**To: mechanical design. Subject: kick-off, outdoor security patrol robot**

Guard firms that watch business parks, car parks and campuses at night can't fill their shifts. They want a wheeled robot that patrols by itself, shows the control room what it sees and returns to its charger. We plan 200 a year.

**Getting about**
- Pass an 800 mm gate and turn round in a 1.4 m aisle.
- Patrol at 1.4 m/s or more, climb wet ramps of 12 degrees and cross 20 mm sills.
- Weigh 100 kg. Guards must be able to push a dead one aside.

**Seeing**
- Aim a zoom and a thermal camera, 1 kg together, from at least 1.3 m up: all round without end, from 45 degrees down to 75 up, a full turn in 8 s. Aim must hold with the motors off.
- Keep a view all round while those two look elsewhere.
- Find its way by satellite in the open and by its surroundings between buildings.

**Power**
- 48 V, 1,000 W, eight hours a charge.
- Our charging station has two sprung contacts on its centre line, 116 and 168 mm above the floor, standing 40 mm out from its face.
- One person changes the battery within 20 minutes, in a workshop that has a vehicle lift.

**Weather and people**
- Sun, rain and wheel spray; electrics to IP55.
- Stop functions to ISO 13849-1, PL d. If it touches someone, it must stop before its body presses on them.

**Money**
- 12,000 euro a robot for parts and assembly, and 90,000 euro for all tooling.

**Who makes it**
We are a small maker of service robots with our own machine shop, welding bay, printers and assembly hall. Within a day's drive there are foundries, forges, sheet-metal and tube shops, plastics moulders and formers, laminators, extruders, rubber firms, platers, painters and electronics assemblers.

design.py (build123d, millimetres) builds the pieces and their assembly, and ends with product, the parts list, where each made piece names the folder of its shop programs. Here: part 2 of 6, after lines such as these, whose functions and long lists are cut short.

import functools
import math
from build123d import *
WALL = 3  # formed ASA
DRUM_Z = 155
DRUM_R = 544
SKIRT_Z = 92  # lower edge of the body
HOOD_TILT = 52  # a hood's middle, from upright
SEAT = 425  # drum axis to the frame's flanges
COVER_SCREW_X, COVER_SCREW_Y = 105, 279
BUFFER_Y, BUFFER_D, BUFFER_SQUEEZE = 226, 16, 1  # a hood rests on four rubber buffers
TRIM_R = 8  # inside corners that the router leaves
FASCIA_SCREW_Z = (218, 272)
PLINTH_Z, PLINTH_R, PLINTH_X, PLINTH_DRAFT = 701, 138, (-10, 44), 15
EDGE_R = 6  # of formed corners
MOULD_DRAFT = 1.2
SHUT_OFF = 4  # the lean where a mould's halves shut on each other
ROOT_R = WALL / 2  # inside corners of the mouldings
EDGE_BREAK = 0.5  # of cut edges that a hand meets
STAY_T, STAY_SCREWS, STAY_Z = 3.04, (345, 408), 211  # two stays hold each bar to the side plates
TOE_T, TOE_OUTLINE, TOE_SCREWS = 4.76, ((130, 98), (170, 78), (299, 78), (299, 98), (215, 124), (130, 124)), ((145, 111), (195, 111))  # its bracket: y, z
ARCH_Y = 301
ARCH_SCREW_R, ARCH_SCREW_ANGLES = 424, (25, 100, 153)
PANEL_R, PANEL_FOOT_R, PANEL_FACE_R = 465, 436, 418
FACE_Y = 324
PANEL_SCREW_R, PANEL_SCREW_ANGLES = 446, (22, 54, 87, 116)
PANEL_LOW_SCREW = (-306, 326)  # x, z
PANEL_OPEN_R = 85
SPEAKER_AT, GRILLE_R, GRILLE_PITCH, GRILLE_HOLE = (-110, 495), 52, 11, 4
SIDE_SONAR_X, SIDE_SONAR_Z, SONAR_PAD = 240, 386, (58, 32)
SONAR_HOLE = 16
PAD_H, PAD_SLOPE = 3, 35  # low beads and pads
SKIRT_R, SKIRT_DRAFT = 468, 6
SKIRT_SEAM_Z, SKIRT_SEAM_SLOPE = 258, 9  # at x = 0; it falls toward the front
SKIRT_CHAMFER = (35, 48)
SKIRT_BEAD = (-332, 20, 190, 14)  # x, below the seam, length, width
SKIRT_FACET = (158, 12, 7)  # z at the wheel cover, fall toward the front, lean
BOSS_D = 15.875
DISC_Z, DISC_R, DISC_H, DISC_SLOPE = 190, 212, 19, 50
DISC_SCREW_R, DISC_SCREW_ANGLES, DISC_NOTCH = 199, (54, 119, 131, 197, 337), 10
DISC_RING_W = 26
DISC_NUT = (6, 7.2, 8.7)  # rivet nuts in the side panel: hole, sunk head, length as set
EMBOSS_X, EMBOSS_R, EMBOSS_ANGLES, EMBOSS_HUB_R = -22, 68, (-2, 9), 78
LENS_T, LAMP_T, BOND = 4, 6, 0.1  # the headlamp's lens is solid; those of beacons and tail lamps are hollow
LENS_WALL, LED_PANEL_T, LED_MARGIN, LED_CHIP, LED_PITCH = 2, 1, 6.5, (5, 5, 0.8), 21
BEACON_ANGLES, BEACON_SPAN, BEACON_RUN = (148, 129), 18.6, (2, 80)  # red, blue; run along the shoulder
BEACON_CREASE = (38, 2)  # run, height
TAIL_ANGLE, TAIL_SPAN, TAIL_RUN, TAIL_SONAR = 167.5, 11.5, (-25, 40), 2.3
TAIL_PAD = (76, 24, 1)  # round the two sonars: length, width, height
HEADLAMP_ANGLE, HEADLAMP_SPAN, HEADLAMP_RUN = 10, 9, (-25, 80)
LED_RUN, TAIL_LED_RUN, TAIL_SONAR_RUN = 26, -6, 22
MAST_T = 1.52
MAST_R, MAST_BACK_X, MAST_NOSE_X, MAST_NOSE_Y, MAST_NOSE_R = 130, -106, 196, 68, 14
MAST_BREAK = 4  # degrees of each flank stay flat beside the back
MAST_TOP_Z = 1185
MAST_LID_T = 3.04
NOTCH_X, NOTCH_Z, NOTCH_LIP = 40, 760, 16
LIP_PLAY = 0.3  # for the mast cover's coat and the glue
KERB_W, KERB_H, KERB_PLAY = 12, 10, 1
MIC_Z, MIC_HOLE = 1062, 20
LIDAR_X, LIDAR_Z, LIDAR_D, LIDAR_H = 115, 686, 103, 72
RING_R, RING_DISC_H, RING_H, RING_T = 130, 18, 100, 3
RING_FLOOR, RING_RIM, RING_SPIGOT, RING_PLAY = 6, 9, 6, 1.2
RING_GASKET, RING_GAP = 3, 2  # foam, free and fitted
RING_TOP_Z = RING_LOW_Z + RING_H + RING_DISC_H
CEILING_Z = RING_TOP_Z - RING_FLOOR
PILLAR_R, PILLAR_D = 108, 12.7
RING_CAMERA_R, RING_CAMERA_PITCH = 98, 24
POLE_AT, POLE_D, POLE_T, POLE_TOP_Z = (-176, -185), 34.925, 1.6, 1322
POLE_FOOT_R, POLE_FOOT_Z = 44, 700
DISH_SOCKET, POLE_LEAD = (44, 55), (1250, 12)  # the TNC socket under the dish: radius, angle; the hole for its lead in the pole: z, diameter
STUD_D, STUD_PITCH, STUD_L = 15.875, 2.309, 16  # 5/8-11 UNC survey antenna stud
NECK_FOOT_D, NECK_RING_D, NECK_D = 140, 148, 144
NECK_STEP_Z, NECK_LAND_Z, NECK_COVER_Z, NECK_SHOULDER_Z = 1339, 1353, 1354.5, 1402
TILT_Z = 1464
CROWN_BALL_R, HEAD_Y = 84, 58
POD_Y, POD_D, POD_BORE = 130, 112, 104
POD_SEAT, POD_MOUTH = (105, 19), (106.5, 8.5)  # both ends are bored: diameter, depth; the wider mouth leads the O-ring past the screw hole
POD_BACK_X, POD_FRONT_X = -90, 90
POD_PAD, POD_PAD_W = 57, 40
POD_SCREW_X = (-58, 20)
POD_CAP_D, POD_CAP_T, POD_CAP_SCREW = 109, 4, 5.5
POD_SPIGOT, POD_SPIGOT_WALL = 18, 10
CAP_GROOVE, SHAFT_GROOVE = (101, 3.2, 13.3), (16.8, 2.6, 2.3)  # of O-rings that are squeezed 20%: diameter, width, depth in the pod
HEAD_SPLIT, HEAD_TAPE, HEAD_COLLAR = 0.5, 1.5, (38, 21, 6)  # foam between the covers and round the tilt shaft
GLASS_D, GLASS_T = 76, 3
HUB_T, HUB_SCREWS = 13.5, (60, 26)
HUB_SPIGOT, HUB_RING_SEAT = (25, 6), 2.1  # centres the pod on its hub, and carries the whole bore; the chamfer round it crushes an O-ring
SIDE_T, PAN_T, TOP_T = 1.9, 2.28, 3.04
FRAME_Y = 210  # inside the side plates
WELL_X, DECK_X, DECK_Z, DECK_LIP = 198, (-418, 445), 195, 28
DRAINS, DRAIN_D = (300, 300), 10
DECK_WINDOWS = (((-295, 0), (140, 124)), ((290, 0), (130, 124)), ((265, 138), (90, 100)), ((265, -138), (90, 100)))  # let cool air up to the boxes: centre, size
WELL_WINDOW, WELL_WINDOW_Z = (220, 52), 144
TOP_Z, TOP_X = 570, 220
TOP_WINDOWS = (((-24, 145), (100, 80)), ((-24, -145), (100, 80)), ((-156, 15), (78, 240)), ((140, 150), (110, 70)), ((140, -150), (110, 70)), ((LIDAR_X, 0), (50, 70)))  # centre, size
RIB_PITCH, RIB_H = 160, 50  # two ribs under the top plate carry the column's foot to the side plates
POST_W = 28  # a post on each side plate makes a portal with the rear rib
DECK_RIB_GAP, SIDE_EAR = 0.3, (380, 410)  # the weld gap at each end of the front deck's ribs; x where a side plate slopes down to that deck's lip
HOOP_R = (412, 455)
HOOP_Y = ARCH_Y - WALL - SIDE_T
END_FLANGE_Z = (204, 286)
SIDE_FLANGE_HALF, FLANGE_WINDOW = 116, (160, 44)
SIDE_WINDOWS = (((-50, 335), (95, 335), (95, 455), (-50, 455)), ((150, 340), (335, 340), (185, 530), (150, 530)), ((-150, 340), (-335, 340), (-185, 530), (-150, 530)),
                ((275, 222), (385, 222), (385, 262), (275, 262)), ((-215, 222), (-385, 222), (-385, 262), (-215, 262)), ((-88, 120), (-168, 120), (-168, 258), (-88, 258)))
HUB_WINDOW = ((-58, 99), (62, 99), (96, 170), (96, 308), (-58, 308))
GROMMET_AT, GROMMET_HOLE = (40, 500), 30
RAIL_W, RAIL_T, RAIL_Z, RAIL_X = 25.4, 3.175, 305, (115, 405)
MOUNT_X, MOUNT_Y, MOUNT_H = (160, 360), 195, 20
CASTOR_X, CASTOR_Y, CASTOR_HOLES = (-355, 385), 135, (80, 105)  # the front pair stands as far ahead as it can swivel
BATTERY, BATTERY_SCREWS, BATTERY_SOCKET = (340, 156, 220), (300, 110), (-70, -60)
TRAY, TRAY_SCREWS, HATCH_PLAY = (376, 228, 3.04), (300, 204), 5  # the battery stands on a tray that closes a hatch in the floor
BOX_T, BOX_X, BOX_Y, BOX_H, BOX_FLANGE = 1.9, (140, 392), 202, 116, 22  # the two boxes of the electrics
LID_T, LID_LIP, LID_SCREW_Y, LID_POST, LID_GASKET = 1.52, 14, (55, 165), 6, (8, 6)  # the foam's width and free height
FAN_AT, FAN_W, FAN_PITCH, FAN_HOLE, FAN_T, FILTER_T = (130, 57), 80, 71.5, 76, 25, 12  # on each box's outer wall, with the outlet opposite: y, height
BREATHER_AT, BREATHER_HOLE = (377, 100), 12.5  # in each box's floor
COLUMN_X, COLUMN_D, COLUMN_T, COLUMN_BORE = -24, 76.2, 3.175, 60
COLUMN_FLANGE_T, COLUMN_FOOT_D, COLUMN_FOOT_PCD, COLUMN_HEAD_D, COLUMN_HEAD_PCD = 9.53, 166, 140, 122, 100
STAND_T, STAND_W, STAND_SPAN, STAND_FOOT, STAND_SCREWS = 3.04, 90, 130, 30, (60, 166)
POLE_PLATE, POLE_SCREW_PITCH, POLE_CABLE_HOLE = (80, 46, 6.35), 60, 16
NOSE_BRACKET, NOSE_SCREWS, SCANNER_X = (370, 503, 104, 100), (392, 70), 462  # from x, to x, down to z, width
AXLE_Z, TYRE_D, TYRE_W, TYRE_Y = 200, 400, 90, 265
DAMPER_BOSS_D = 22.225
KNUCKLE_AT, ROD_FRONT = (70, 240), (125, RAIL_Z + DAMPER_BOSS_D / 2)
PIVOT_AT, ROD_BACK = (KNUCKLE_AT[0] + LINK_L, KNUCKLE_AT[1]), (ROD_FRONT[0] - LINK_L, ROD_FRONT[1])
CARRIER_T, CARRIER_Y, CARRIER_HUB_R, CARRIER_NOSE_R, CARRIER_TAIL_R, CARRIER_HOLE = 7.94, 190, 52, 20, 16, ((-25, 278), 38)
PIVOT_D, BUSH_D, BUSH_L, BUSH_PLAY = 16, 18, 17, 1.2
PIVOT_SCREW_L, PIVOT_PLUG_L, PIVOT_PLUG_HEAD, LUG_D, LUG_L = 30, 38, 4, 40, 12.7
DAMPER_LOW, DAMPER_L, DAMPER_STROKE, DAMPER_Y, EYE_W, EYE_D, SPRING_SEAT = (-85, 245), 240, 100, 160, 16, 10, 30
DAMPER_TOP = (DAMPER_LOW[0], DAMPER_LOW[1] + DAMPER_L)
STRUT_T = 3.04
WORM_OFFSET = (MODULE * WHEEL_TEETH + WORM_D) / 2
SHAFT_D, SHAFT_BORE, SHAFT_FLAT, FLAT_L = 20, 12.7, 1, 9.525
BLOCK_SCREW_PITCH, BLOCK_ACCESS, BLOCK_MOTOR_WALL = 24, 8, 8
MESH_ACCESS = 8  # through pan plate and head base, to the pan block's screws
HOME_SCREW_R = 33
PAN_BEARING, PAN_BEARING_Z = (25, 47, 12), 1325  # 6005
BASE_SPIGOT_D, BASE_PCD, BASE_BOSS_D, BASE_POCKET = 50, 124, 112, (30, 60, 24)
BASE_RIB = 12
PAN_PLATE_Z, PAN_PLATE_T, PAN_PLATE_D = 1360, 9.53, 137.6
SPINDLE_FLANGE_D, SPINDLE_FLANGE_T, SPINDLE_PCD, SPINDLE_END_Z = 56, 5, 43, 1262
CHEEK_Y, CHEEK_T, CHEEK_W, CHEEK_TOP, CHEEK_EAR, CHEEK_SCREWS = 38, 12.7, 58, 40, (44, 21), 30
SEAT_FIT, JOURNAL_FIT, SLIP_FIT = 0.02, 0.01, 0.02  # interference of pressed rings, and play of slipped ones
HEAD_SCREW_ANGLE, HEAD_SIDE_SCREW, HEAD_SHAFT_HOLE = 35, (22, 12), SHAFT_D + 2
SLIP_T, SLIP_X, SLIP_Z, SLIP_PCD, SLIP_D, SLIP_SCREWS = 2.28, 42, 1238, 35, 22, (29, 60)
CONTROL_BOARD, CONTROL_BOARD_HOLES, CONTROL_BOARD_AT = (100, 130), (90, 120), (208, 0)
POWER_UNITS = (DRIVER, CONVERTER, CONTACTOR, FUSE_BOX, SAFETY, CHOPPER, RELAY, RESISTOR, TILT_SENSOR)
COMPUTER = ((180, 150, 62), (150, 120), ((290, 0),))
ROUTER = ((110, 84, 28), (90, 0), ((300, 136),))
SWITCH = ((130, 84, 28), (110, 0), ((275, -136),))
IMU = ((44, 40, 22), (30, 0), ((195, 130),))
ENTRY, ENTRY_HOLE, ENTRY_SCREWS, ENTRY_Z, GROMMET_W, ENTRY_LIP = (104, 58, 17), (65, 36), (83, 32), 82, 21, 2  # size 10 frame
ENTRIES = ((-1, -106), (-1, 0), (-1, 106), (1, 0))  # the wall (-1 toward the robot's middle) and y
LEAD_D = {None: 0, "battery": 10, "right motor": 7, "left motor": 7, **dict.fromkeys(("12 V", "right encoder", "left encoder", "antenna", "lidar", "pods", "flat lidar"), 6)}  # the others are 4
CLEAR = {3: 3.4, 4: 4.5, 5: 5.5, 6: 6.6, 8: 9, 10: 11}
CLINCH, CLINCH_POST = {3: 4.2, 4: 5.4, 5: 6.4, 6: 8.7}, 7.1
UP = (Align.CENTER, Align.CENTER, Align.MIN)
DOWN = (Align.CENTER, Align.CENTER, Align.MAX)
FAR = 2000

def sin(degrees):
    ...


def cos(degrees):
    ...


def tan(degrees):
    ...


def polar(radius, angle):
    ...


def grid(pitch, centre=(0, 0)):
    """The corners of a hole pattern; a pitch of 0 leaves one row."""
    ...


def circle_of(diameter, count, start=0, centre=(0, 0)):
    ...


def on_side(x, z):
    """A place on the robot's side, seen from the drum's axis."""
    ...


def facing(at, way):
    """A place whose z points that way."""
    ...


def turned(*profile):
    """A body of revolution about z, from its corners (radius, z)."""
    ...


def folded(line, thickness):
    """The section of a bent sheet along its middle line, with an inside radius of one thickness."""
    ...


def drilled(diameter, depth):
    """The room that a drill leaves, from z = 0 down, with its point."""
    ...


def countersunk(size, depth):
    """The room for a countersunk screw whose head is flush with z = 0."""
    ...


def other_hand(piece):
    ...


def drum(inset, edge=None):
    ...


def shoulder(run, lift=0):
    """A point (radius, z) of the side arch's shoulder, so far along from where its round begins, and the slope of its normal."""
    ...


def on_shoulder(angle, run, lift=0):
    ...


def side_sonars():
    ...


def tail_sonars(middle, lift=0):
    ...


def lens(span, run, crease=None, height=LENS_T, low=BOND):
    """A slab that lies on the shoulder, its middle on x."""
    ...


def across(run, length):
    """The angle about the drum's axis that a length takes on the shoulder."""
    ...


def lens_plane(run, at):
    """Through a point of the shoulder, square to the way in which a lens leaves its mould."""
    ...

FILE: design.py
def lamp_lens(span, run, crease=None):
    """A shell whose rim is bonded to the arch, round the room of its LED panel."""
    plane, ends = lens_plane(run, run[0]).offset(-20), (run[0] + LENS_WALL, run[1] - LENS_WALL)
    rims = [[tuple(plane.to_local_coords(on_shoulder(way * (span / 2 - across(end, LENS_WALL)), end).position))[:2] for way in (-1, 0, 1)] for end in ends]
    with BuildPart() as room:
        with BuildSketch(plane) as outline:
            with BuildLine():
                for rim in rims:
                    ThreePointArc(*rim)
                for k in (0, 2):
                    Line(rims[0][k], rims[1][k])
            make_face()
            fillet(outline.vertices(), 2 * LENS_WALL)
        extrude(amount=50, dir=plane.z_dir, taper=MOULD_DRAFT)
        add(lens(span, run, crease, LAMP_T - LENS_WALL, -1), mode=Mode.INTERSECT)
        walls = [face for face in room.faces() if abs(face.normal_at().dot(plane.z_dir)) < 0.1]
        roof = room.faces().filter_by(lambda face: face.normal_at().dot(plane.z_dir) > 0.5)
        fillet([edge for edge in roof.edges() if any(edge in wall.edges() for wall in walls)], LENS_WALL / 2)
    with BuildPart() as shell:
        add(lens(span, run, crease, LAMP_T))
        add(room.part, mode=Mode.SUBTRACT)
    return shell.part


def make_beacon_lens():
    return lamp_lens(BEACON_SPAN, BEACON_RUN, BEACON_CREASE)


def make_headlamp_lens():
    return lens(HEADLAMP_SPAN, HEADLAMP_RUN)


TAIL_FACE = BOND + LAMP_T + TAIL_PAD[2]


def tail_pad():
    with BuildPart() as raised:
        with BuildSketch(lens_plane(TAIL_RUN, TAIL_SONAR_RUN)):
            SlotOverall(*TAIL_PAD[:2])
        extrude(amount=2 * LAMP_T, taper=2 * MOULD_DRAFT)
        add(lens(TAIL_SPAN, TAIL_RUN, None, LAMP_T + TAIL_PAD[2], LAMP_T - 1), mode=Mode.INTERSECT)
    return raised.part


def tail_moulding():
    with BuildPart() as tail:
        add(lamp_lens(TAIL_SPAN, TAIL_RUN))
        add(tail_pad())
    return tail.part


def make_tail_lens():
    with BuildPart() as tail:
        add(tail_moulding())
        with Locations(*tail_sonars(0)):
            Cylinder(SONAR_HOLE / 2, 20, mode=Mode.SUBTRACT)
    return tail.part


def pad(outline, face_z, inset, height=PAD_H):
    """A low raised pad on a formed face; outline is its foot."""
    with BuildPart() as raised:
        with BuildSketch(Plane.XY.offset(face_z - inset)):
            add(outline)
            if inset:
                offset(amount=-inset * tan(PAD_SLOPE / 2))
        extrude(amount=height, taper=90 - PAD_SLOPE)
        fillet(raised.edges().group_by(Axis.Z)[-1], EDGE_R - inset)
    return raised.part


@functools.cache
def panel_form(inset):
    slope = math.degrees(math.atan((FACE_Y - ARCH_Y - WALL) / (PANEL_FOOT_R - PANEL_FACE_R)))
    shift = inset * tan(slope / 2)
    with BuildSketch() as raised:
        with Locations(on_side(*SPEAKER_AT)):
            Circle(GRILLE_R)
        with Locations(*side_sonars()):
            SlotOverall(*SONAR_PAD)
    with BuildPart() as form:
        with Locations((0, 0, ARCH_Y + WALL - inset)):
            Cone(PANEL_FOOT_R - shift, PANEL_FACE_R - shift, FACE_Y - ARCH_Y - WALL, align=UP, rotation=(0, 0, -90))
        fillet(form.edges().group_by(Axis.Z)[-1], EDGE_R - inset)
        for face in raised.faces():
            add(pad(face, FACE_Y, inset))
    return form.part


def seam_place(drop=0):
    """The line between side panel and skirts."""
    return Location((0, SKIRT_SEAM_Z - DRUM_Z - drop, 0), (0, 0, -SKIRT_SEAM_SLOPE))


def disc_outline(grow=0):
    with BuildSketch() as outline:
        with Locations(on_side(0, DISC_Z)):
            Circle(DISC_R + grow)
        with Locations(on_side(0, SKIRT_Z - grow)):
            Rectangle(FAR, FAR, align=(Align.CENTER, Align.MIN), mode=Mode.INTERSECT)
        fillet(outline.vertices(), 24 + grow)
    return outline.sketch


def disc_screws():
    return [(x, y + DISC_Z - DRUM_Z) for x, y in (polar(DISC_SCREW_R, a) for a in DISC_SCREW_ANGLES)]


def panel_outline():
    notch_r = shoulder(BEACON_RUN[1])[0][0] - 1
    with BuildSketch() as outline:
        Circle(PANEL_R)
        with Locations(seam_place(-1)):
            Rectangle(FAR, FAR, align=(Align.CENTER, Align.MIN), mode=Mode.INTERSECT)
        add(disc_outline(-1))
        for start, end in ((BEACON_ANGLES[1] - BEACON_SPAN / 2 - 0.3, 175), (-10, HEADLAMP_ANGLE + HEADLAMP_SPAN / 2 + 0.3)):
            with BuildLine():  # the flange gives way to the lenses
                ThreePointArc(*[polar(notch_r, a) for a in (start, (start + end) / 2, end)])
                Polyline(polar(notch_r, start), polar(DRUM_R, start), polar(DRUM_R, end), polar(notch_r, end))
            make_face(mode=Mode.SUBTRACT)
        disc_middle = Vector(on_side(0, DISC_Z))
        fillet([v for v in outline.vertices() if abs((Vector(v) - disc_middle).length - DISC_R + 1) < 0.1 and v.Y > disc_middle.Y], TRIM_R)
        fillet([v for v in outline.vertices() if abs(Vector(v).length - notch_r) < 0.1 and abs((seam_place().inverse() * Pos(v)).position.Y) > 5], 3.5)
        with Locations(on_side(0, AXLE_Z + 10)):
            Circle(PANEL_OPEN_R, mode=Mode.SUBTRACT)  # reaches the wheel bolts
    return outline.sketch


def grille_holes():
    x, y = on_side(*SPEAKER_AT)
    return [(x, y)] + [at for ring in (1, 2, 3) for at in circle_of(2 * ring * GRILLE_PITCH, 6 * ring, centre=(x, y))]


def make_right_side_panel():
    with BuildPart() as panel:
        with Locations((0, 0, ARCH_Y)):
            Box(FAR, FAR, WALL, align=UP)
        add(panel_form(0))
        add(panel_form(WALL), mode=Mode.SUBTRACT)
        extrude(panel_outline(), FAR, dir=(0, 0, 1), mode=Mode.INTERSECT)
        with BuildSketch():
            with Locations(*[polar(PANEL_SCREW_R, a) for a in PANEL_SCREW_ANGLES]):
                Circle(CLEAR[6] / 2)
            with Locations(on_side(*PANEL_LOW_SCREW)):
                Circle(CLEAR[4] / 2)
            with Locations(*grille_holes()):
                Circle(GRILLE_HOLE / 2)
            with Locations(*side_sonars()):
                Circle(SONAR_HOLE / 2)
        extrude(amount=FAR, mode=Mode.SUBTRACT)
        with Locations(*[(*at, FACE_Y) for at in disc_screws()]):
            CounterSinkHole(DISC_NUT[0] / 2, DISC_NUT[1] / 2, 2 * WALL, 90)
    return panel.part


def make_left_side_panel():
    return other_hand(make_right_side_panel())


@functools.cache
def skirt_form(way, inset):
    """way: 1 for the front skirt, -1 for the rear one."""
    shrink, low = inset / cos(SKIRT_DRAFT), SKIRT_Z - DRUM_Z
    with BuildPart() as form:
        with BuildSketch(Plane.XY.offset(ARCH_Y)) as outline:
            Circle(SKIRT_R)
            with Locations(seam_place()):
                Rectangle(FAR, FAR, align=(Align.CENTER, Align.MAX), mode=Mode.INTERSECT)
            with Locations((way * FAR / 2, low)):
                Rectangle(FAR, FAR, align=(Align.CENTER, Align.MIN), mode=Mode.INTERSECT)
            with Locations(on_side(0, DISC_Z)):
                Circle(DISC_R + 2, mode=Mode.SUBTRACT)
            if way < 0:
                Polygon((-SKIRT_R - SKIRT_CHAMFER[0], low + 2 * SKIRT_CHAMFER[1]), (-SKIRT_R - SKIRT_CHAMFER[0], low), (SKIRT_CHAMFER[0] - SKIRT_R, low), align=None, mode=Mode.SUBTRACT)
            fillet(outline.vertices(), 11)
            if inset:
                offset(amount=-shrink)
        extrude(amount=FACE_Y - ARCH_Y - inset, taper=SKIRT_DRAFT)
        if way > 0:  # the lower edge leans in
            z, fall, lean = SKIRT_FACET
            with Locations(Location((*on_side(DISC_R, z), FACE_Y), (0, 0, -fall)) * Rot(lean, 0, 0) * Pos(0, 0, -inset)):
                Box(FAR, FAR, 50, align=UP, mode=Mode.SUBTRACT)
            fillet(form.edges().group_by(Axis.Z)[-1].filter_by(GeomType.LINE).sort_by(Axis.Y)[0], 2 * EDGE_R - inset)
        fronts = [edge for face in form.faces() if face.normal_at().Z > 0.9 for edge in face.edges()]
        fillet([edge for edge in fronts if fronts.count(edge) == 1], EDGE_R - inset)
        if way < 0:
            x, drop, length, width = SKIRT_BEAD
            with BuildSketch(mode=Mode.PRIVATE) as bead:
                with Locations(seam_place(drop + width / 2) * Pos(x, 0)):
                    SlotOverall(length, width)
            add(pad(bead.sketch, FACE_Y, inset, PAD_H - 1))
    return form.part


def skirt(way):
    with BuildPart() as tub:
        add(skirt_form(way, 0))
        add(skirt_form(way, WALL), mode=Mode.SUBTRACT)
        split(bisect_by=Plane.XY.offset(ARCH_Y + 2 * BOND))  # it stands on its bosses, not on its sawn rim
    return tub.part


def make_right_rear_skirt():
    return skirt(-1)


def make_left_rear_skirt():
    return other_hand(skirt(-1))


def make_right_front_skirt():
    return skirt(1)


def make_left_front_skirt():
    return other_hand(skirt(1))


BOSS_L = FACE_Y - WALL - ARCH_Y


def make_boss():
    with BuildPart() as boss:
        Cylinder(BOSS_D / 2, BOSS_L, align=UP)
        Hole(1.6)
    return boss.part


@functools.cache
def disc_form(inset):
    with BuildSketch() as emboss:  # a swing arm in relief
        x, y = on_side(EMBOSS_X, DISC_Z)
        low, high = EMBOSS_ANGLES
        with BuildLine():
            arc = CenterArc((x, y), EMBOSS_R, 90 + high, 180 + low - high)
            Polyline(arc @ 1, arc @ 1 + Vector(polar(DISC_R + 40, low)), arc @ 0 + Vector(polar(DISC_R + 40, high)), arc @ 0)
        make_face()
        with Locations(on_side(0, DISC_Z)):
            Circle(DISC_R - 22, mode=Mode.INTERSECT)
        fillet([v for v in emboss.vertices() if v.X > 0], 10)
    with BuildSketch() as hub:  # a lower round, on which the arm ends
        with Locations((x, y)):
            Circle(EMBOSS_HUB_R)
    with BuildPart() as form:
        with BuildSketch(Plane.XY.offset(FACE_Y + WALL)):
            add(disc_outline(-inset / sin(DISC_SLOPE)))
        extrude(amount=DISC_H - inset, taper=90 - DISC_SLOPE)
        fillet(form.edges().group_by(Axis.Z)[-1], EDGE_R - inset)
        add(pad(hub.sketch, FACE_Y + WALL + DISC_H, inset, PAD_H / 2))
        add(pad(emboss.sketch, FACE_Y + WALL + DISC_H, inset))
    return form.part


def make_right_wheel_cover():
    with BuildPart() as cover:
        add(disc_form(0))
        add(disc_form(WALL), mode=Mode.SUBTRACT)
        split(bisect_by=Plane.XY.offset(FACE_Y + WALL + BOND))
        with Locations(*disc_screws()):
            Cylinder(DISC_NOTCH / 2, FAR, mode=Mode.SUBTRACT)
    return cover.part


def make_left_wheel_cover():
    return other_hand(make_right_wheel_cover())


def make_cover_ring():
    with BuildPart() as ring:
        with BuildSketch():
            add(disc_outline())
            with Locations(on_side(0, DISC_Z)):
                Circle(DISC_R - DISC_RING_W, mode=Mode.SUBTRACT)
            with Locations(on_side(0, SKIRT_Z)):
                Rectangle(2 * (DISC_R - DISC_RING_W - 10), DISC_RING_W, align=(Align.CENTER, Align.MIN))
            add(disc_outline(), mode=Mode.INTERSECT)
            with Locations(*disc_screws()):
                Circle(CLEAR[4] / 2, mode=Mode.SUBTRACT)
        extrude(amount=WALL)
    return ring.part


# ---------------------------------------------------------------- Mast


def mast_outline(grow=0):
    """Round flanks, a flat back, and a nose whose sides are tangent to the flanks."""
    nose = Vector(MAST_NOSE_X, MAST_NOSE_Y)
    tangent = math.degrees(math.atan2(nose.Y, nose.X) + math.acos(MAST_R / nose.length))
    back = math.degrees(math.acos(MAST_BACK_X / MAST_R)) - MAST_BREAK
    corner = (MAST_R - MAST_BACK_X * cos(back)) / sin(back)
    with BuildSketch() as outline:
        with BuildLine():
            for side in (-1, 1):
                ThreePointArc(*[polar(MAST_R, side * a) for a in (back, (back + tangent) / 2, tangent)])
            Polyline(polar(MAST_R, back), (MAST_BACK_X, corner), (MAST_BACK_X, -corner), polar(MAST_R, -back))
            Polyline(polar(MAST_R, tangent), nose, (nose.X, -nose.Y), polar(MAST_R, -tangent))
        make_face()
        fillet(outline.vertices().group_by(Axis.X)[-1], MAST_NOSE_R)
        fillet(outline.vertices().group_by(Axis.X)[0], 3 * MAST_T)
        if grow:
            offset(amount=grow)
    return outline.sketch


MAST_LOW_Z = PLINTH_Z + 0.5
MAST_LID_Z = MAST_TOP_Z - MAST_LID_T


def make_mast_cover():
    with BuildPart() as cover:
        with BuildSketch(Plane.XY.offset(MAST_LOW_Z)):
            add(mast_outline())
            add(mast_outline(-MAST_T), mode=Mode.SUBTRACT)
            with Locations((MAST_NOSE_X, 0)):
                Rectangle(10, 0.4, mode=Mode.SUBTRACT)  # welded seam
        extrude(amount=MAST_LID_Z - MAST_LOW_Z)
        with BuildSketch():  # the lidar's notch
            angle = math.degrees(math.acos(NOTCH_X / MAST_R))
            Polygon((0, 0), polar(FAR, -angle), polar(FAR, angle), align=None)
        extrude(amount=NOTCH_Z + WALL + ROOT_R, mode=Mode.SUBTRACT)
        with Locations(facing((MAST_BACK_X, 0, MIC_Z), (1, 0, 0))):
            Cylinder(MIC_HOLE / 2, 10, mode=Mode.SUBTRACT)
    return cover.part


def make_mast_kerb():
    """Bonded to the plinth; it holds the mast cover's foot against a push."""
    with BuildPart() as kerb:
        with BuildSketch():
            add(mast_outline(-MAST_T - KERB_PLAY))
            Circle(MAST_R - MAST_T - KERB_PLAY - KERB_W, mode=Mode.SUBTRACT)
            with Locations((MAST_BACK_X + MAST_T + KERB_PLAY, 0)):
                Rectangle(KERB_W, MAST_R, align=(Align.MIN, Align.CENTER))
            with Locations((NOTCH_X - KERB_PLAY, 0)):
                Rectangle(FAR, FAR, align=(Align.MIN, Align.CENTER), mode=Mode.SUBTRACT)
        extrude(amount=KERB_H)
    return kerb.part


def column_head_screws():
    return circle_of(COLUMN_HEAD_PCD, 4, 45, (COLUMN_X, 0))


def make_mast_lid():
    with BuildPart() as lid:
        with BuildSketch():
            add(mast_outline())
            with Locations((COLUMN_X, 0)):
                Circle(COLUMN_BORE / 2, mode=Mode.SUBTRACT)
            with Locations(*column_head_screws()):
                Circle(CLEAR[6] / 2, mode=Mode.SUBTRACT)
        extrude(amount=MAST_LID_T)
        chamfer(lid.faces().sort_by(Axis.Z)[-1].outer_wire().edges(), EDGE_BREAK)
    return lid.part


LIP_TOP_Z = NOTCH_Z + NOTCH_LIP


def drafted(outline, top, depth):
    """Hangs from the height top, and narrows downward."""
    return extrude(Plane.XY.offset(top) * outline, depth, dir=(0, 0, -1), taper=MOULD_DRAFT / 2)


def lidar_hood_form():
    with BuildPart() as form:
        add(drafted(mast_outline(), NOTCH_Z + WALL, NOTCH_Z + WALL - MAST_LOW_Z))
        with BuildSketch(Plane.XZ) as notch:  # leaves the wall behind the lidar, with its root
            with Locations((NOTCH_X + 1.3 * WALL, NOTCH_Z)):
                Polygon((0, 0), polar(FAR, -90 - MOULD_DRAFT / 2), (FAR, FAR), (WALL, 0), align=None)
            fillet(notch.vertices().sort_by_distance((NOTCH_X, NOTCH_Z))[0], ROOT_R)
        extrude(amount=FAR, both=True, mode=Mode.SUBTRACT)
        with BuildPart() as lip:
            add(drafted(mast_outline(WALL), LIP_TOP_Z, NOTCH_LIP))
            fillet(lip.edges().group_by(Axis.Z)[0], ROOT_R + WALL - LIP_PLAY)
        with BuildSketch(Plane.XZ):  # the wall's back has draft, and the lip's ends lean
            with Locations((NOTCH_X + 0.35, NOTCH_Z + WALL)):
                Polygon((0, 0), polar(FAR, 90 + SHUT_OFF), (-FAR, 0), polar(FAR, MOULD_DRAFT / 2 - 90), align=None)
        extrude(amount=FAR, both=True, mode=Mode.SUBTRACT)
    return form.part


def make_lidar_hood():
    """Closes the nose from below, and the mast behind the lidar."""
    with BuildPart() as hood:
        add(lidar_hood_form())
        with BuildPart(mode=Mode.SUBTRACT) as tray:  # the mast cover is bonded inside the lip, and ends above the round
            add(drafted(mast_outline(LIP_PLAY), LIP_TOP_Z, NOTCH_LIP - WALL))
            fillet(tray.edges().group_by(Axis.Z)[0], ROOT_R)
    return hood.part


def ring_disc(edge):
    """Base or cap of the camera ring, its closed face on z = 0; the window slips over its spigot."""
    spigot = RING_R - 1 - RING_T - RING_PLAY
    hole, dish, top = BASE_SPIGOT_D, RING_R - RING_RIM, RING_DISC_H + RING_SPIGOT
    with BuildPart() as disc:
        add(turned((hole / 2 + EDGE_BREAK, 0), (RING_R, 0), (RING_R, RING_DISC_H - EDGE_BREAK), (RING_R - EDGE_BREAK, RING_DISC_H), (spigot, RING_DISC_H), (spigot, top - 1), (spigot - 1, top),
                   (dish + EDGE_BREAK, top), (dish, top - EDGE_BREAK), (dish, RING_FLOOR), (hole / 2 + EDGE_BREAK, RING_FLOOR), (hole / 2, RING_FLOOR - EDGE_BREAK), (hole / 2, EDGE_BREAK)))
        fillet(disc.edges().group_by(Axis.Z)[0].sort_by(SortBy.RADIUS)[-1], edge)
        for at in pillars():
            with Locations(facing(at, (0, 0, -1))):
                add(countersunk(6, RING_FLOOR), mode=Mode.SUBTRACT)
    return disc.part


def pillars():
    return circle_of(2 * PILLAR_R, 4, 45)


def ring_cameras():
    return [Rot(0, 0, a) * Pos(RING_CAMERA_R, 0) for a in (0, 90, 180, 270)]


def ring_camera_screws():
    return [tuple((place * Pos(0, side * RING_CAMERA_PITCH / 2)).position)[:2] for place in ring_cameras() for side in (-1, 1)]


def make_ring_base():
    with BuildPart() as base:
        add(ring_disc(1))
        with Locations(*column_head_screws()):
            Hole(CLEAR[6] / 2)
        with Locations(*[facing(at, (0, 0, -1)) for at in ring_camera_screws()]):
            add(countersunk(4, RING_FLOOR), mode=Mode.SUBTRACT)
    return base.part


def block_screws():
    """In a drive's coordinates: the wheel's axis on z, the worm along y at -x, the motor toward -y."""
    return grid((0, BLOCK_SCREW_PITCH), (-WORM_OFFSET, 0))


def slip_screws():
    return grid((0, SLIP_SCREWS[1]), (SLIP_SCREWS[0], 0))


def make_ring_cap():
    """Drawn upside down."""
    with BuildPart() as cap:
        add(ring_disc(6))
        with Locations(*circle_of(BASE_PCD, 4)):
            Hole(CLEAR[6] / 2)
        with Locations(*block_screws()):
            Hole(CLEAR[4] / 2)  # their play sets the worm's mesh, once the wheel is on
        with Locations(*slip_screws()):
            Hole(2)
        with Locations((0, -HOME_SCREW_R)):
            Hole(1.5)
    return cap.part


def make_ring_window():
    with BuildPart() as window:
        Cylinder(RING_R - 1, RING_H - 2 * RING_GAP, align=UP)
        Hole(RING_R - 1 - RING_T)
    return window.part


def make_ring_gasket():
    return tube(2 * RING_R - 1, RING_T + 1.5, RING_GASKET)


PILLAR_L = CEILING_Z - MAST_TOP_Z - RING_FLOOR


def make_pillar():
    with BuildPart() as pillar:
        Cylinder(PILLAR_D / 2, PILLAR_L, align=UP)
        with Locations(facing((0, 0, 0), (0, 0, -1)), Pos(0, 0, PILLAR_L)):
            add(drilled(6, 16), mode=Mode.SUBTRACT)
    return pillar.part


def make_pole_foot():
    """A gusseted collar that lies on the top cover; drawn at the pole's place in the cover's coordinates."""
    top = POLE_FOOT_Z - DRUM_Z
    with BuildPart() as foot:
        with Locations((*POLE_AT, 0)):
            Cylinder(POLE_FOOT_R, FAR)
        add(drum(-5), mode=Mode.INTERSECT)
        with Locations((*POLE_AT, top)):
            Cylinder(POLE_D / 2 + 4, 80, align=DOWN)
        for angle in (0, 90):
            with BuildSketch(Plane((*POLE_AT, top), (*polar(1, angle + 20), 0), (*polar(1, angle - 70), 0))):
                Polygon((-POLE_D / 2 - 3, -2), (-POLE_FOOT_R + 3, -30), (-POLE_FOOT_R + 3, -80), (POLE_FOOT_R - 3, -80), (POLE_FOOT_R - 3, -30), (POLE_D / 2 + 3, -2), align=None)
            extrude(amount=2, both=True)
        add(drum(-BOND), mode=Mode.SUBTRACT)
        with Locations((*POLE_AT, 0)):
            Cylinder(POLE_D / 2 + 0.25, FAR, mode=Mode.SUBTRACT)
    return foot.part


POLE_LOW_Z = TOP_Z + POLE_PLATE[2]
PLUG_H = 5


def tube(diameter, wall, length):
    with BuildPart() as stock:
        Cylinder(diameter / 2, length, align=UP)
        Hole(diameter / 2 - wall)
    return stock.part


POLE_SIDE = facing((*polar(POLE_D / 2, DISH_SOCKET[1]), POLE_LEAD[0] - POLE_LOW_Z), polar(1, DISH_SOCKET[1]))


def make_pole():
    with BuildPart() as pole:
        add(tube(POLE_D, POLE_T, POLE_TOP_Z - PLUG_H - POLE_LOW_Z))
        with Locations(POLE_SIDE):
            Cylinder(POLE_LEAD[1] / 2, POLE_D, mode=Mode.SUBTRACT)
    return pole.part


def make_pole_plug():
    seat, stud, rim = POLE_D / 2 - POLE_T - 0.1, STUD_D / 2, POLE_D / 2
    return turned((0, -25), (seat - 1, -25), (seat, -24), (seat, -PLUG_H), (rim, -PLUG_H), (rim, 0), (stud - 1.6, 0), (stud - 1.6, 4), (stud, 4), (stud, STUD_L - 1.5), (stud - 1.5, STUD_L), (0, STUD_L))


# ---------------------------------------------------------------- Head, outside


def head_form(inset):
    """The front half, about the tilt axis: a ball with flat sides on a round neck."""
    with BuildPart() as form:
        Sphere(CROWN_BALL_R - inset, rotation=(0, 0, 180))
        Cylinder(NECK_D / 2 - inset, TILT_Z - NECK_COVER_Z + WALL, align=DOWN, rotation=(0, 0, 180))
        if inset:
            fillet(form.faces().filter_by(GeomType.CYLINDER).edges().group_by(Axis.Z)[-1], ROOT_R + inset)
        for side in (-1, 1):
            corner = Location((0, side * (HEAD_Y - inset), NECK_SHOULDER_Z - TILT_Z - inset), (0, MOULD_DRAFT, -side * MOULD_DRAFT))
            with BuildSketch(Plane(corner * Plane.YZ.location)):
                with Locations((side * CROWN_BALL_R, CROWN_BALL_R)):
                    RectangleRounded(2 * CROWN_BALL_R, 2 * CROWN_BALL_R, ROOT_R + inset)
            extrude(amount=CROWN_BALL_R, both=True, mode=Mode.SUBTRACT)
        if inset:
            fillet(form.faces().filter_by(GeomType.PLANE).sort_by(Axis.Z)[-2:].edges(), ROOT_R)
        else:
            with Locations(Pos(0, 0, NECK_COVER_Z - TILT_Z) * Rot(0, -MOULD_DRAFT / 2, 0)):
                Box(FAR, FAR, FAR, align=DOWN, mode=Mode.SUBTRACT)
    return form.part

def head_screws():
    """On one cover half: two round the neck, one in each flat side."""
    x, z = HEAD_SIDE_SCREW
    neck = [facing((*polar(NECK_D / 2 - 0.2, a), PAN_PLATE_Z + PAN_PLATE_T / 2 - TILT_Z), (*polar(1, a), 0)) for a in (-HEAD_SCREW_ANGLE, HEAD_SCREW_ANGLE)]
    return neck + [facing((x, side * (HEAD_Y - 0.1 - x * tan(MOULD_DRAFT)), z), (0, side, 0)) for side in (-1, 1)]


@functools.cache
def head_moulding():
    x, z = HEAD_SIDE_SCREW
    with BuildPart() as shell:
        add(head_form(0))
        with BuildPart(mode=Mode.SUBTRACT):
            add(head_form(WALL))
            with BuildSketch(Plane.YZ.offset(x - 3)):  # ribs that lie on the cheeks beside the screws
                with Locations(*[(side * (CHEEK_Y + CHEEK_T + 0.3 + 5), z + dz) for side in (-1, 1) for dz in (-6, 6)]):
                    Rectangle(10, 1.4)
            extrude(amount=CROWN_BALL_R, taper=-MOULD_DRAFT / 2, mode=Mode.SUBTRACT)
        Cylinder(HEAD_SHAFT_HOLE / 2, FAR, rotation=(90, 0, 0), mode=Mode.SUBTRACT)
        with Locations((HEAD_SPLIT, 0, 0)):
            Box(FAR, FAR, FAR, align=(Align.MIN, Align.CENTER, Align.CENTER), mode=Mode.INTERSECT)
    return shell.part


def make_head_cover():
    with BuildPart() as cover:
        add(head_moulding())
        with Locations(*head_screws()):
            add(countersunk(3, 9), mode=Mode.SUBTRACT)
    return cover.part


def head_tape(index):
    """Foam tape on a cover's rim: 0 is a leg under the tilt shaft, -1 the crown."""
    rim = head_moulding().faces().filter_by(Plane.YZ).group_by(Axis.X)[0].sort_by(Axis.Z)[index]
    return extrude(rim, HEAD_TAPE, dir=(-1, 0, 0))


def make_head_collar():
    outside, inside, height = HEAD_COLLAR
    return tube(outside, (outside - inside) / 2, height)


def make_head_base():
    """Holds the pan bearings; z = 0 is its foot on the ring's cap."""
    bore, width = PAN_BEARING[1] / 2, PAN_BEARING[2]
    seat, step, land = (z - RING_TOP_Z for z in (PAN_BEARING_Z, NECK_STEP_Z, NECK_LAND_Z))
    clip, top, spigot = seat + 2 * width, PAN_PLATE_Z - 2 - RING_TOP_Z, BASE_SPIGOT_D / 2 - 0.03
    foot, ring, boss, recess = NECK_FOOT_D / 2, NECK_RING_D / 2, BASE_BOSS_D / 2, SPINDLE_FLANGE_D / 2 + 1.5
    inner, outer, depth = BASE_POCKET
    with BuildPart() as base:
        add(turned((bore - 3.5, -5), (spigot - 0.5, -5), (spigot, -4.5), (spigot, 0), (foot, 0), (foot, step - 2), (ring, step + 2), (ring, land - 1), (ring - 1, land), (boss, land), (boss, top - 1), (boss - 1, top),
                   (recess, top), (recess, top - 4), (bore + 0.5, top - 4), (bore, top - 4.5), (bore, clip + 1.85), (bore + 1.25, clip + 1.85), (bore + 1.25, clip), (bore, clip), (bore, seat), (bore - 3.5, seat)))
        with BuildSketch() as pockets:
            Circle(outer)
            Circle(inner, mode=Mode.SUBTRACT)
            Rectangle(FAR, BASE_RIB, mode=Mode.SUBTRACT)
            Rectangle(BASE_RIB, FAR, mode=Mode.SUBTRACT)
            fillet(pockets.vertices(), 7)
        extrude(amount=depth, mode=Mode.SUBTRACT)
        with Locations(*[facing(at, (0, 0, -1)) for at in circle_of(BASE_PCD, 4)]):
            add(drilled(6, 16), mode=Mode.SUBTRACT)
        with Locations(*block_screws()):
            Hole(MESH_ACCESS / 2)
    return base.part


def pod_section():
    """The pod's extrusion, seen along x: y outward, with the hub's pad at -y."""
    with BuildSketch() as section:
        Circle(POD_D / 2)
        with Locations((-POD_PAD, 0)):
            Rectangle(10, POD_PAD_W, align=(Align.MIN, Align.CENTER))
        fillet(section.vertices().group_by(Axis.X)[0], 1)
        Circle(POD_BORE / 2, mode=Mode.SUBTRACT)
    return section.sketch


def pod_cap_screws():
    return [facing((x, -POD_PAD, 0), (0, -1, 0)) for x in (POD_BACK_X + POD_CAP_SCREW, POD_FRONT_X - POD_CAP_SCREW)]


def pod_camera_screws():
    return [facing((x, POD_D / 2 - 0.2, 0), (0, 1, 0)) for x in POD_SCREW_X]


def make_pod_tube():
    (seat, seat_l), (mouth, mouth_l) = ((d / 2, length) for d, length in (POD_SEAT, POD_MOUTH))
    ramp = (mouth - seat) / tan(20)
    with BuildPart() as pod:
        extrude(Plane.YZ.offset(POD_BACK_X) * pod_section(), POD_FRONT_X - POD_BACK_X)
        with Locations(facing((POD_BACK_X, 0, 0), (1, 0, 0)), facing((POD_FRONT_X, 0, 0), (-1, 0, 0))):
            add(turned((0, 0), (mouth + 0.5, 0), (mouth, 0.5), (mouth, mouth_l), (seat, mouth_l + ramp), (seat, seat_l), (POD_BORE / 2, seat_l + 0.5), (0, seat_l + 0.5)), mode=Mode.SUBTRACT)
        with Locations(*pod_cap_screws()):
            add(countersunk(3, 8), mode=Mode.SUBTRACT)
        with Locations(*pod_camera_screws()):
            add(countersunk(4, 8), mode=Mode.SUBTRACT)
        with BuildSketch(Plane.XZ):
            with Locations(*grid(HUB_SCREWS)):
                Circle(2)
        extrude(amount=POD_D, mode=Mode.SUBTRACT)
        with Locations(facing((0, -POD_PAD, 0), (0, -1, 0))):
            CounterSinkHole(HUB_SPIGOT[0] / 2, HUB_SPIGOT[0] / 2 + HUB_RING_SEAT, 10, 90)
    return pod.part


POD_CAP_BORE = POD_SEAT[0] - 2 * POD_SPIGOT_WALL


def pod_cap(*inside):
    """An end cap; z = 0 lies on the tube's end, the spigot points down. Its screw's hole is blind, and outside the O-ring."""
    rim, spigot, floor, (_, width, depth) = POD_CAP_D / 2, POD_SEAT[0] / 2 - 0.1, CAP_GROOVE[0] / 2, CAP_GROOVE
    step, step_l = POD_MOUTH[0] / 2 - 0.1, POD_MOUTH[1]
    groove = [(spigot, -depth - width / 2), (floor, -depth - width / 2), (floor, width / 2 - depth), (spigot, width / 2 - depth)]
    with BuildPart() as cap:
        add(turned((POD_CAP_BORE / 2, -POD_SPIGOT), (spigot - 1, -POD_SPIGOT), (spigot, 1 - POD_SPIGOT), *groove, (spigot, -step_l - 0.4), (step, 0.4 - step_l), (step, 0), (rim, 0),
                   (rim, POD_CAP_T - 1.5), (rim - 1.5, POD_CAP_T), *inside))
        with Locations(facing((0, -step, -POD_CAP_SCREW), (0, -1, 0))):
            add(drilled(3, 7.8), mode=Mode.SUBTRACT)
    return cap.part


def make_pod_back():
    return pod_cap((0, POD_CAP_T), (0, 0), (POD_CAP_BORE / 2, 0))


def make_pod_bezel():
    seat = GLASS_D / 2 + 0.1
    return pod_cap((seat - 4 + EDGE_BREAK, POD_CAP_T), (seat - 4, POD_CAP_T - EDGE_BREAK), (seat - 4, 2), (seat, 2), (seat, -GLASS_T), (POD_CAP_BORE / 2, -GLASS_T))


def make_pod_hub():
    """Its face z = 0 looks at the head; a set screw holds it on the tilt shaft's flat."""
    bore, rim, spigot, end = SHAFT_D / 2, POD_D / 2, (HUB_SPIGOT[0] - 2 * SLIP_FIT) / 2, HUB_T + HUB_SPIGOT[1]
    with BuildPart() as hub:
        add(turned((bore + 0.5, 0), (rim - 1, 0), (rim, 1), (rim, HUB_T - 1), (rim - 1, HUB_T), (spigot, HUB_T), (spigot, end - 0.5), (spigot - 0.5, end), (bore, end), (bore, 0.5)))
        with Locations(*[facing(at, (0, 0, -1)) for at in grid(HUB_SCREWS)]):
            CounterBoreHole(CLEAR[4] / 2, 4, 4.5)
        with Locations(facing((-rim, 0, HUB_T / 2), (-1, 0, 0))):
            Cylinder(2.5, rim, align=DOWN, mode=Mode.SUBTRACT)
            add(drilled(5.5, rim - bore - 14), mode=Mode.SUBTRACT)
    return hub.part




FLANGE_ANGLES = (0, 90 - HOOD_TILT, 90, 90 + HOOD_TILT, 180)


def flange_place(angle):
    """On a side plate's flange: z points away from the drum's axis, y outward."""
    return Plane((*polar(SEAT, angle), 0), (*polar(1, angle + 90), 0), (*polar(1, angle), 0)).location


def flange_span(angle):
    """From where to where a flange runs, and the places of its nuts: those under a hood take its buffers."""
    if angle % 180:
        return (-SIDE_FLANGE_HALF, SIDE_FLANGE_HALF), grid((2 * COVER_SCREW_X, 0), (0, BUFFER_Y if angle % 90 else COVER_SCREW_Y))
    way = cos(angle)
    return sorted(way * (z - DRUM_Z) for z in END_FLANGE_Z), [(way * (z - DRUM_Z), COVER_SCREW_Y) for z in FASCIA_SCREW_Z]


def stay_screws():
    return [(end * x, STAY_Z) for end in (-1, 1) for x in STAY_SCREWS]


def make_right_side_plate():
    edge = SEAT - 2 * SIDE_T
    corners = [polar(edge / cos((b - a) / 2), (a + b) / 2) for a, b in zip(FLANGE_ANGLES, FLANGE_ANGLES[1:])]
    low = [on_side(-edge, DECK_Z), on_side(-WELL_X, DECK_Z), on_side(-WELL_X, SKIRT_Z)]
    lip_x, lip_z = DECK_X[1], DECK_Z - DECK_LIP
    ear = [on_side(*at) for at in ((SIDE_EAR[0], DECK_Z), (SIDE_EAR[1], lip_z), (lip_x, lip_z), (lip_x, DECK_TOP_Z), (edge, DECK_TOP_Z))]  # the front lip's end is welded to it
    with BuildPart() as plate:
        with BuildSketch(Plane.XY.offset(FRAME_Y)):
            Polygon(*corners, *low, *[(-x, y) for x, y in reversed(low[1:])], *ear, align=None)
            for window in (HUB_WINDOW, *SIDE_WINDOWS):
                with BuildSketch(mode=Mode.PRIVATE) as opening:
                    Polygon(*[on_side(*at) for at in window], align=None)
                    fillet(opening.vertices(), 12)
                add(opening.sketch, mode=Mode.SUBTRACT)
            for places, diameter in (([PIVOT_AT], BUSH_D + 0.4), ([DAMPER_TOP, ROD_FRONT], 12.2), ([GROMMET_AT], GROMMET_HOLE), (stay_screws(), CLINCH[6])):
                with Locations(*[on_side(*at) for at in places]):
                    Circle(diameter / 2, mode=Mode.SUBTRACT)
        extrude(amount=SIDE_T)
        for angle in FLANGE_ANGLES:
            (start, end), screws = flange_span(angle)
            with BuildSketch(Plane((*polar(start, angle + 90), 0), (*polar(1, angle), 0), (*polar(1, angle - 90), 0))):
                add(folded([(edge - 5, FRAME_Y + SIDE_T / 2), (SEAT - SIDE_T / 2, FRAME_Y + SIDE_T / 2), (SEAT - SIDE_T / 2, HOOP_Y)], SIDE_T))
            extrude(amount=start - end)
            with Locations(*[flange_place(angle) * Pos(at) for at in screws]):
                Cylinder(CLINCH[5] / 2, 10, mode=Mode.SUBTRACT)
        with BuildSketch(*[Plane(flange_place(angle) * Pos(0, (FRAME_Y + HOOP_Y) / 2)) for angle in FLANGE_ANGLES[1:-1]]):
            RectangleRounded(*FLANGE_WINDOW, 12)
        extrude(amount=5, both=True, mode=Mode.SUBTRACT)
    return plate.part


def make_left_side_plate():
    return other_hand(make_right_side_plate())


def hoop_screws():
    return [polar(ARCH_SCREW_R, a) for a in ARCH_SCREW_ANGLES] + [polar(PANEL_SCREW_R, a) for a in PANEL_SCREW_ANGLES]


def make_hoop():
    with BuildPart() as hoop:
        with BuildSketch():
            Circle(HOOP_R[1])
            Circle(HOOP_R[0], mode=Mode.SUBTRACT)
            with Locations(on_side(0, DECK_Z)):
                Rectangle(FAR, FAR, align=(Align.CENTER, Align.MIN), mode=Mode.INTERSECT)
            with Locations(*hoop_screws()):
                Circle(CLINCH[5] / 2, mode=Mode.SUBTRACT)
        extrude(amount=SIDE_T)
    return hoop.part


FLOOR_Z, DECK_TOP_Z = SKIRT_Z + PAN_T, DECK_Z + PAN_T


def castors():
    return [(x, side * CASTOR_Y) for x in CASTOR_X for side in (-1, 1)]


def nose_screws():
    return grid((0, NOSE_SCREWS[1]), (NOSE_SCREWS[0], 0))


def tray_screws():
    return grid(TRAY_SCREWS) + grid((0, TRAY_SCREWS[1]))


def toe_screws(inward):
    """On the well's rear wall, so far in from its outside; z looks astern."""
    return [facing((inward - WELL_X, side * y, z), (-1, 0, 0)) for side in (-1, 1) for y, z in TOE_SCREWS]


def make_floor_pan():
    """A well with the battery's hatch, between two decks, whose lips carry the castors' load to the side plates."""
    rear, front = ([(way * x, z) for x, z in ((abs(end) - PAN_T / 2, DECK_Z - DECK_LIP), (abs(end) - PAN_T / 2, DECK_Z + PAN_T / 2), (WELL_X - PAN_T / 2, DECK_Z + PAN_T / 2), (WELL_X - PAN_T / 2, SKIRT_Z + PAN_T / 2))]
                   for way, end in zip((-1, 1), DECK_X))
    with BuildPart() as pan:
        with BuildSketch(Plane.XZ):
            add(folded(front + rear[::-1], PAN_T))
        extrude(amount=FRAME_Y, both=True)
        with Locations(*[at for castor in castors() for at in grid(CASTOR_HOLES, castor)]):
            Cylinder(CLEAR[10] / 2, FAR, mode=Mode.SUBTRACT)
        with Locations(*tray_screws(), *nose_screws()):
            Cylinder(CLINCH[6] / 2, FAR, mode=Mode.SUBTRACT)
        with Locations(*toe_screws(0)):
            Cylinder(CLINCH[5] / 2, 10, mode=Mode.SUBTRACT)
        with Locations(*grid(DRAINS)):
            Cylinder(DRAIN_D / 2, FAR, mode=Mode.SUBTRACT)
        with BuildSketch():
            RectangleRounded(*[side + 2 * HATCH_PLAY for side in BATTERY[:2]], 10)
            for at, size in DECK_WINDOWS:
                with Locations(at):
                    RectangleRounded(*size, 20)
        extrude(amount=FAR, mode=Mode.SUBTRACT)
        with BuildSketch(Plane.YZ):
            with Locations((0, WELL_WINDOW_Z)):
                RectangleRounded(*WELL_WINDOW, 20)
        extrude(amount=WELL_X + 1, both=True, mode=Mode.SUBTRACT)
    return pan.part


def tray_blank():
    with BuildPart() as tray:
        with BuildSketch():
            RectangleRounded(*TRAY[:2], 12)
            with Locations(*tray_screws(), *grid(BATTERY_SCREWS)):
                Circle(CLEAR[6] / 2, mode=Mode.SUBTRACT)
        extrude(amount=TRAY[2])
    return tray.part


def make_battery_tray():
    with BuildPart() as tray:
        add(tray_blank())
        chamfer([edge for face in tray.faces().filter_by(Plane.XY) for edge in face.outer_wire().edges()], EDGE_BREAK)
    return tray.part


def column_foot_screws():
    return circle_of(COLUMN_FOOT_PCD, 6, 30, (COLUMN_X, 0))


def stand_screws():
    return grid(STAND_SCREWS, (LIDAR_X, 0))


def pole_screws():
    return grid((POLE_SCREW_PITCH, 0), POLE_AT)


def make_top_plate():
    reach = lid_screws()[0][0]
    access = grid((0, 2 * LID_SCREW_Y[0]), (reach, 0)) + grid((0, 2 * LID_SCREW_Y[1]), (-reach, 0))  # for a driver, over the lids' screws
    with BuildPart() as plate:
        with BuildSketch():
            Rectangle(2 * TOP_X, 2 * FRAME_Y)
            with Locations((COLUMN_X, 0)):
                Circle(COLUMN_BORE / 2, mode=Mode.SUBTRACT)
            for at, size in TOP_WINDOWS:
                with Locations(at):
                    RectangleRounded(*size, 15, mode=Mode.SUBTRACT)
            for places, diameter in ((column_foot_screws(), CLEAR[8]), (stand_screws(), CLINCH[5]), (pole_screws(), CLINCH[6]), ([POLE_AT], POLE_CABLE_HOLE), (access, 12)):
                with Locations(*places):
                    Circle(diameter / 2, mode=Mode.SUBTRACT)
        extrude(amount=TOP_T)
    return plate.part


def make_top_rib():
    """Stands across the frame, y up from its top edge."""
    with BuildPart() as rib:
        with BuildSketch() as outline:
            Rectangle(2 * FRAME_Y, RIB_H, align=(Align.CENTER, Align.MAX))
            chamfer(outline.vertices().group_by(Axis.Y)[-1], 6)  # clears the top plate's seams
        extrude(amount=SIDE_T / 2, both=True)
    return rib.part


def make_side_post():
    """Stitched to a side plate, and welded to the floor and behind the rear rib, it keeps the frame from swaying sideways; x runs inward, y is the height."""
    with BuildPart() as post:
        with BuildSketch() as outline:
            Rectangle(POST_W, TOP_Z - TOP_T - 6 - FLOOR_Z, align=(Align.MIN, Align.MIN))
            chamfer(outline.vertices().group_by(Axis.X)[0], 6)  # clears the floor's seam, either way up
        extrude(amount=PAN_T / 2, both=True)
    return post.part


DECK_RIB_X = (WELL_X + DECK_RIB_GAP, DECK_X[1] - PAN_T - DECK_RIB_GAP)


def make_deck_rib():
    """Carries a front castor plate's inner edge to the well and the lip. It lies flush with the deck's window, and is welded from that side; y up from its top edge."""
    with BuildPart() as rib:
        with BuildSketch() as outline:
            Rectangle(DECK_RIB_X[1] - DECK_RIB_X[0], DECK_LIP, align=(Align.CENTER, Align.MAX))
            chamfer(outline.vertices().group_by(Axis.Y)[-1], 3)  # clears the bends
        extrude(amount=SIDE_T / 2, both=True)
    return rib.part


def make_pivot_lug():
    """Welded outside a side plate, it holds a swing's outer bush."""
    return tube(LUG_D, (LUG_D - BUSH_D) / 2, LUG_L)


def make_box_rail():
    """An angle about its corner, which lies on the side plate; x from its middle."""
    with BuildPart() as rail:
        with BuildSketch(Plane.YZ):
            Rectangle(RAIL_W, RAIL_T, align=(Align.MIN, Align.MIN))
            Rectangle(RAIL_T, RAIL_W, align=(Align.MIN, Align.MIN))
        extrude(amount=(RAIL_X[1] - RAIL_X[0]) / 2, both=True)
        with Locations(*grid((MOUNT_X[1] - MOUNT_X[0], 0), (0, FRAME_Y - MOUNT_Y))):
            Hole(CLINCH[6] / 2)
    return rail.part


def damper_boss(length):
    """Its spigot locates it for welding; z = 0 lies on the plate."""
    rim = DAMPER_BOSS_D / 2
    return turned((4, -2), (6, -2), (6, 0), (rim, 0), (rim, length - 3), (rim - 3, length), (4, length)) if length < 25 else \
        turned((0, -2), (6, -2), (6, 0), (rim, 0), (rim, length - 3), (rim - 3, length), (4, length), (4, length - 20), (0, length - 22.4))


def make_frame_boss():
    return damper_boss(FRAME_Y - DAMPER_Y - EYE_W / 2)


STRUT_Z = DAMPER_TOP[1] + DAMPER_BOSS_D / 2


def make_damper_strut():
    """Takes the damper's force from its boss up to the top plate; x runs inward from the side plate."""
    with BuildPart() as strut:
        with BuildSketch():
            Rectangle(FRAME_Y - DAMPER_Y - EYE_W, TOP_Z - TOP_T - STRUT_Z, align=(Align.MIN, Align.MIN))
        extrude(amount=STRUT_T / 2, both=True)
    return strut.part


def make_arm_boss():
    return damper_boss(CARRIER_Y - DAMPER_Y - EYE_W / 2)


def box_mounts():
    return [(x, side * MOUNT_Y) for x in MOUNT_X for side in (-1, 1)]


def unit_screws(unit):
    return [at for centre in unit[2] for at in grid(unit[1], centre)]


BOX_RIM = (BOX_X[0] - BOX_FLANGE, BOX_X[1] + BOX_FLANGE)
LID_Z = BOX_H - BOX_T + LID_POST


def lid_screws():
    return [(x, side * y) for x in (BOX_RIM[0] + 7, BOX_RIM[1] - 7) for y in LID_SCREW_Y for side in (-1, 1)]


def on_wall(end, y, z):
    """On the outside of a box's wall, with y up; z looks out."""
    return Plane((BOX_X[end > 0], y, z), (0, end, 0), (end, 0, 0)).location


def entry_places():
    return [on_wall(end, y, ENTRY_Z) for end, y in ENTRIES]


def vent_places():
    """The fan's, and the outlet's."""
    return [on_wall(1, side * FAN_AT[0], FAN_AT[1]) for side in (1, -1)]


def wall_screws():
    return [place * Pos(at) for places, pitch in ((entry_places(), ENTRY_SCREWS), (vent_places(), (FAN_PITCH, FAN_PITCH))) for place in places for at in grid(pitch)]


def grommets(entries):
    """For each grommet: its cable's name, the wall, y, height, and the cable's diameter."""
    return [(name, end, y + (k % 3 - 1) * GROMMET_W, ENTRY_Z + (k // 3 - 0.5) * GROMMET_W, LEAD_D.get(name, 4)) for (end, y), names in zip(ENTRIES, entries) for k, name in enumerate(names)]


def box(units, standoffs=()):
    """Floor, two walls and their flanges; x runs from the robot's middle outward. Every screw through it goes in with sealant."""
    back, front, top = BOX_X[0] + BOX_T / 2, BOX_X[1] - BOX_T / 2, BOX_H - BOX_T / 2
    with BuildPart() as tray:
        with BuildSketch(Plane.XZ):
            add(folded([(BOX_RIM[0], top), (back, top), (back, BOX_T / 2), (front, BOX_T / 2), (front, top), (BOX_RIM[1], top)], BOX_T))
        extrude(amount=BOX_Y, both=True)
        for places, diameter in ((box_mounts(), CLEAR[6]), ([at for unit in units for at in unit_screws(unit)], CLEAR[4]), (standoffs, CLINCH[3]), (lid_screws(), CLINCH_POST), ([BREATHER_AT], BREATHER_HOLE)):
            if places:
                with Locations(*places):
                    Cylinder(diameter / 2, FAR, mode=Mode.SUBTRACT)
        for places, diameter in ((vent_places(), FAN_HOLE), (wall_screws(), CLINCH[4])):
            with Locations(*places):
                Cylinder(diameter / 2, 10, mode=Mode.SUBTRACT)
        with BuildSketch(*map(Plane, entry_places())):
            RectangleRounded(*ENTRY_HOLE, 3)
        extrude(amount=5, both=True, mode=Mode.SUBTRACT)
    return tray.part


def control_board_holes(centre=(0, 0)):
    return grid(CONTROL_BOARD_HOLES, centre) + grid((CONTROL_BOARD_HOLES[0], 0), centre)


def make_power_box():
    return box(POWER_UNITS, control_board_holes(CONTROL_BOARD_AT))


def make_computer_box():
    return box((COMPUTER, ROUTER, SWITCH, IMU))
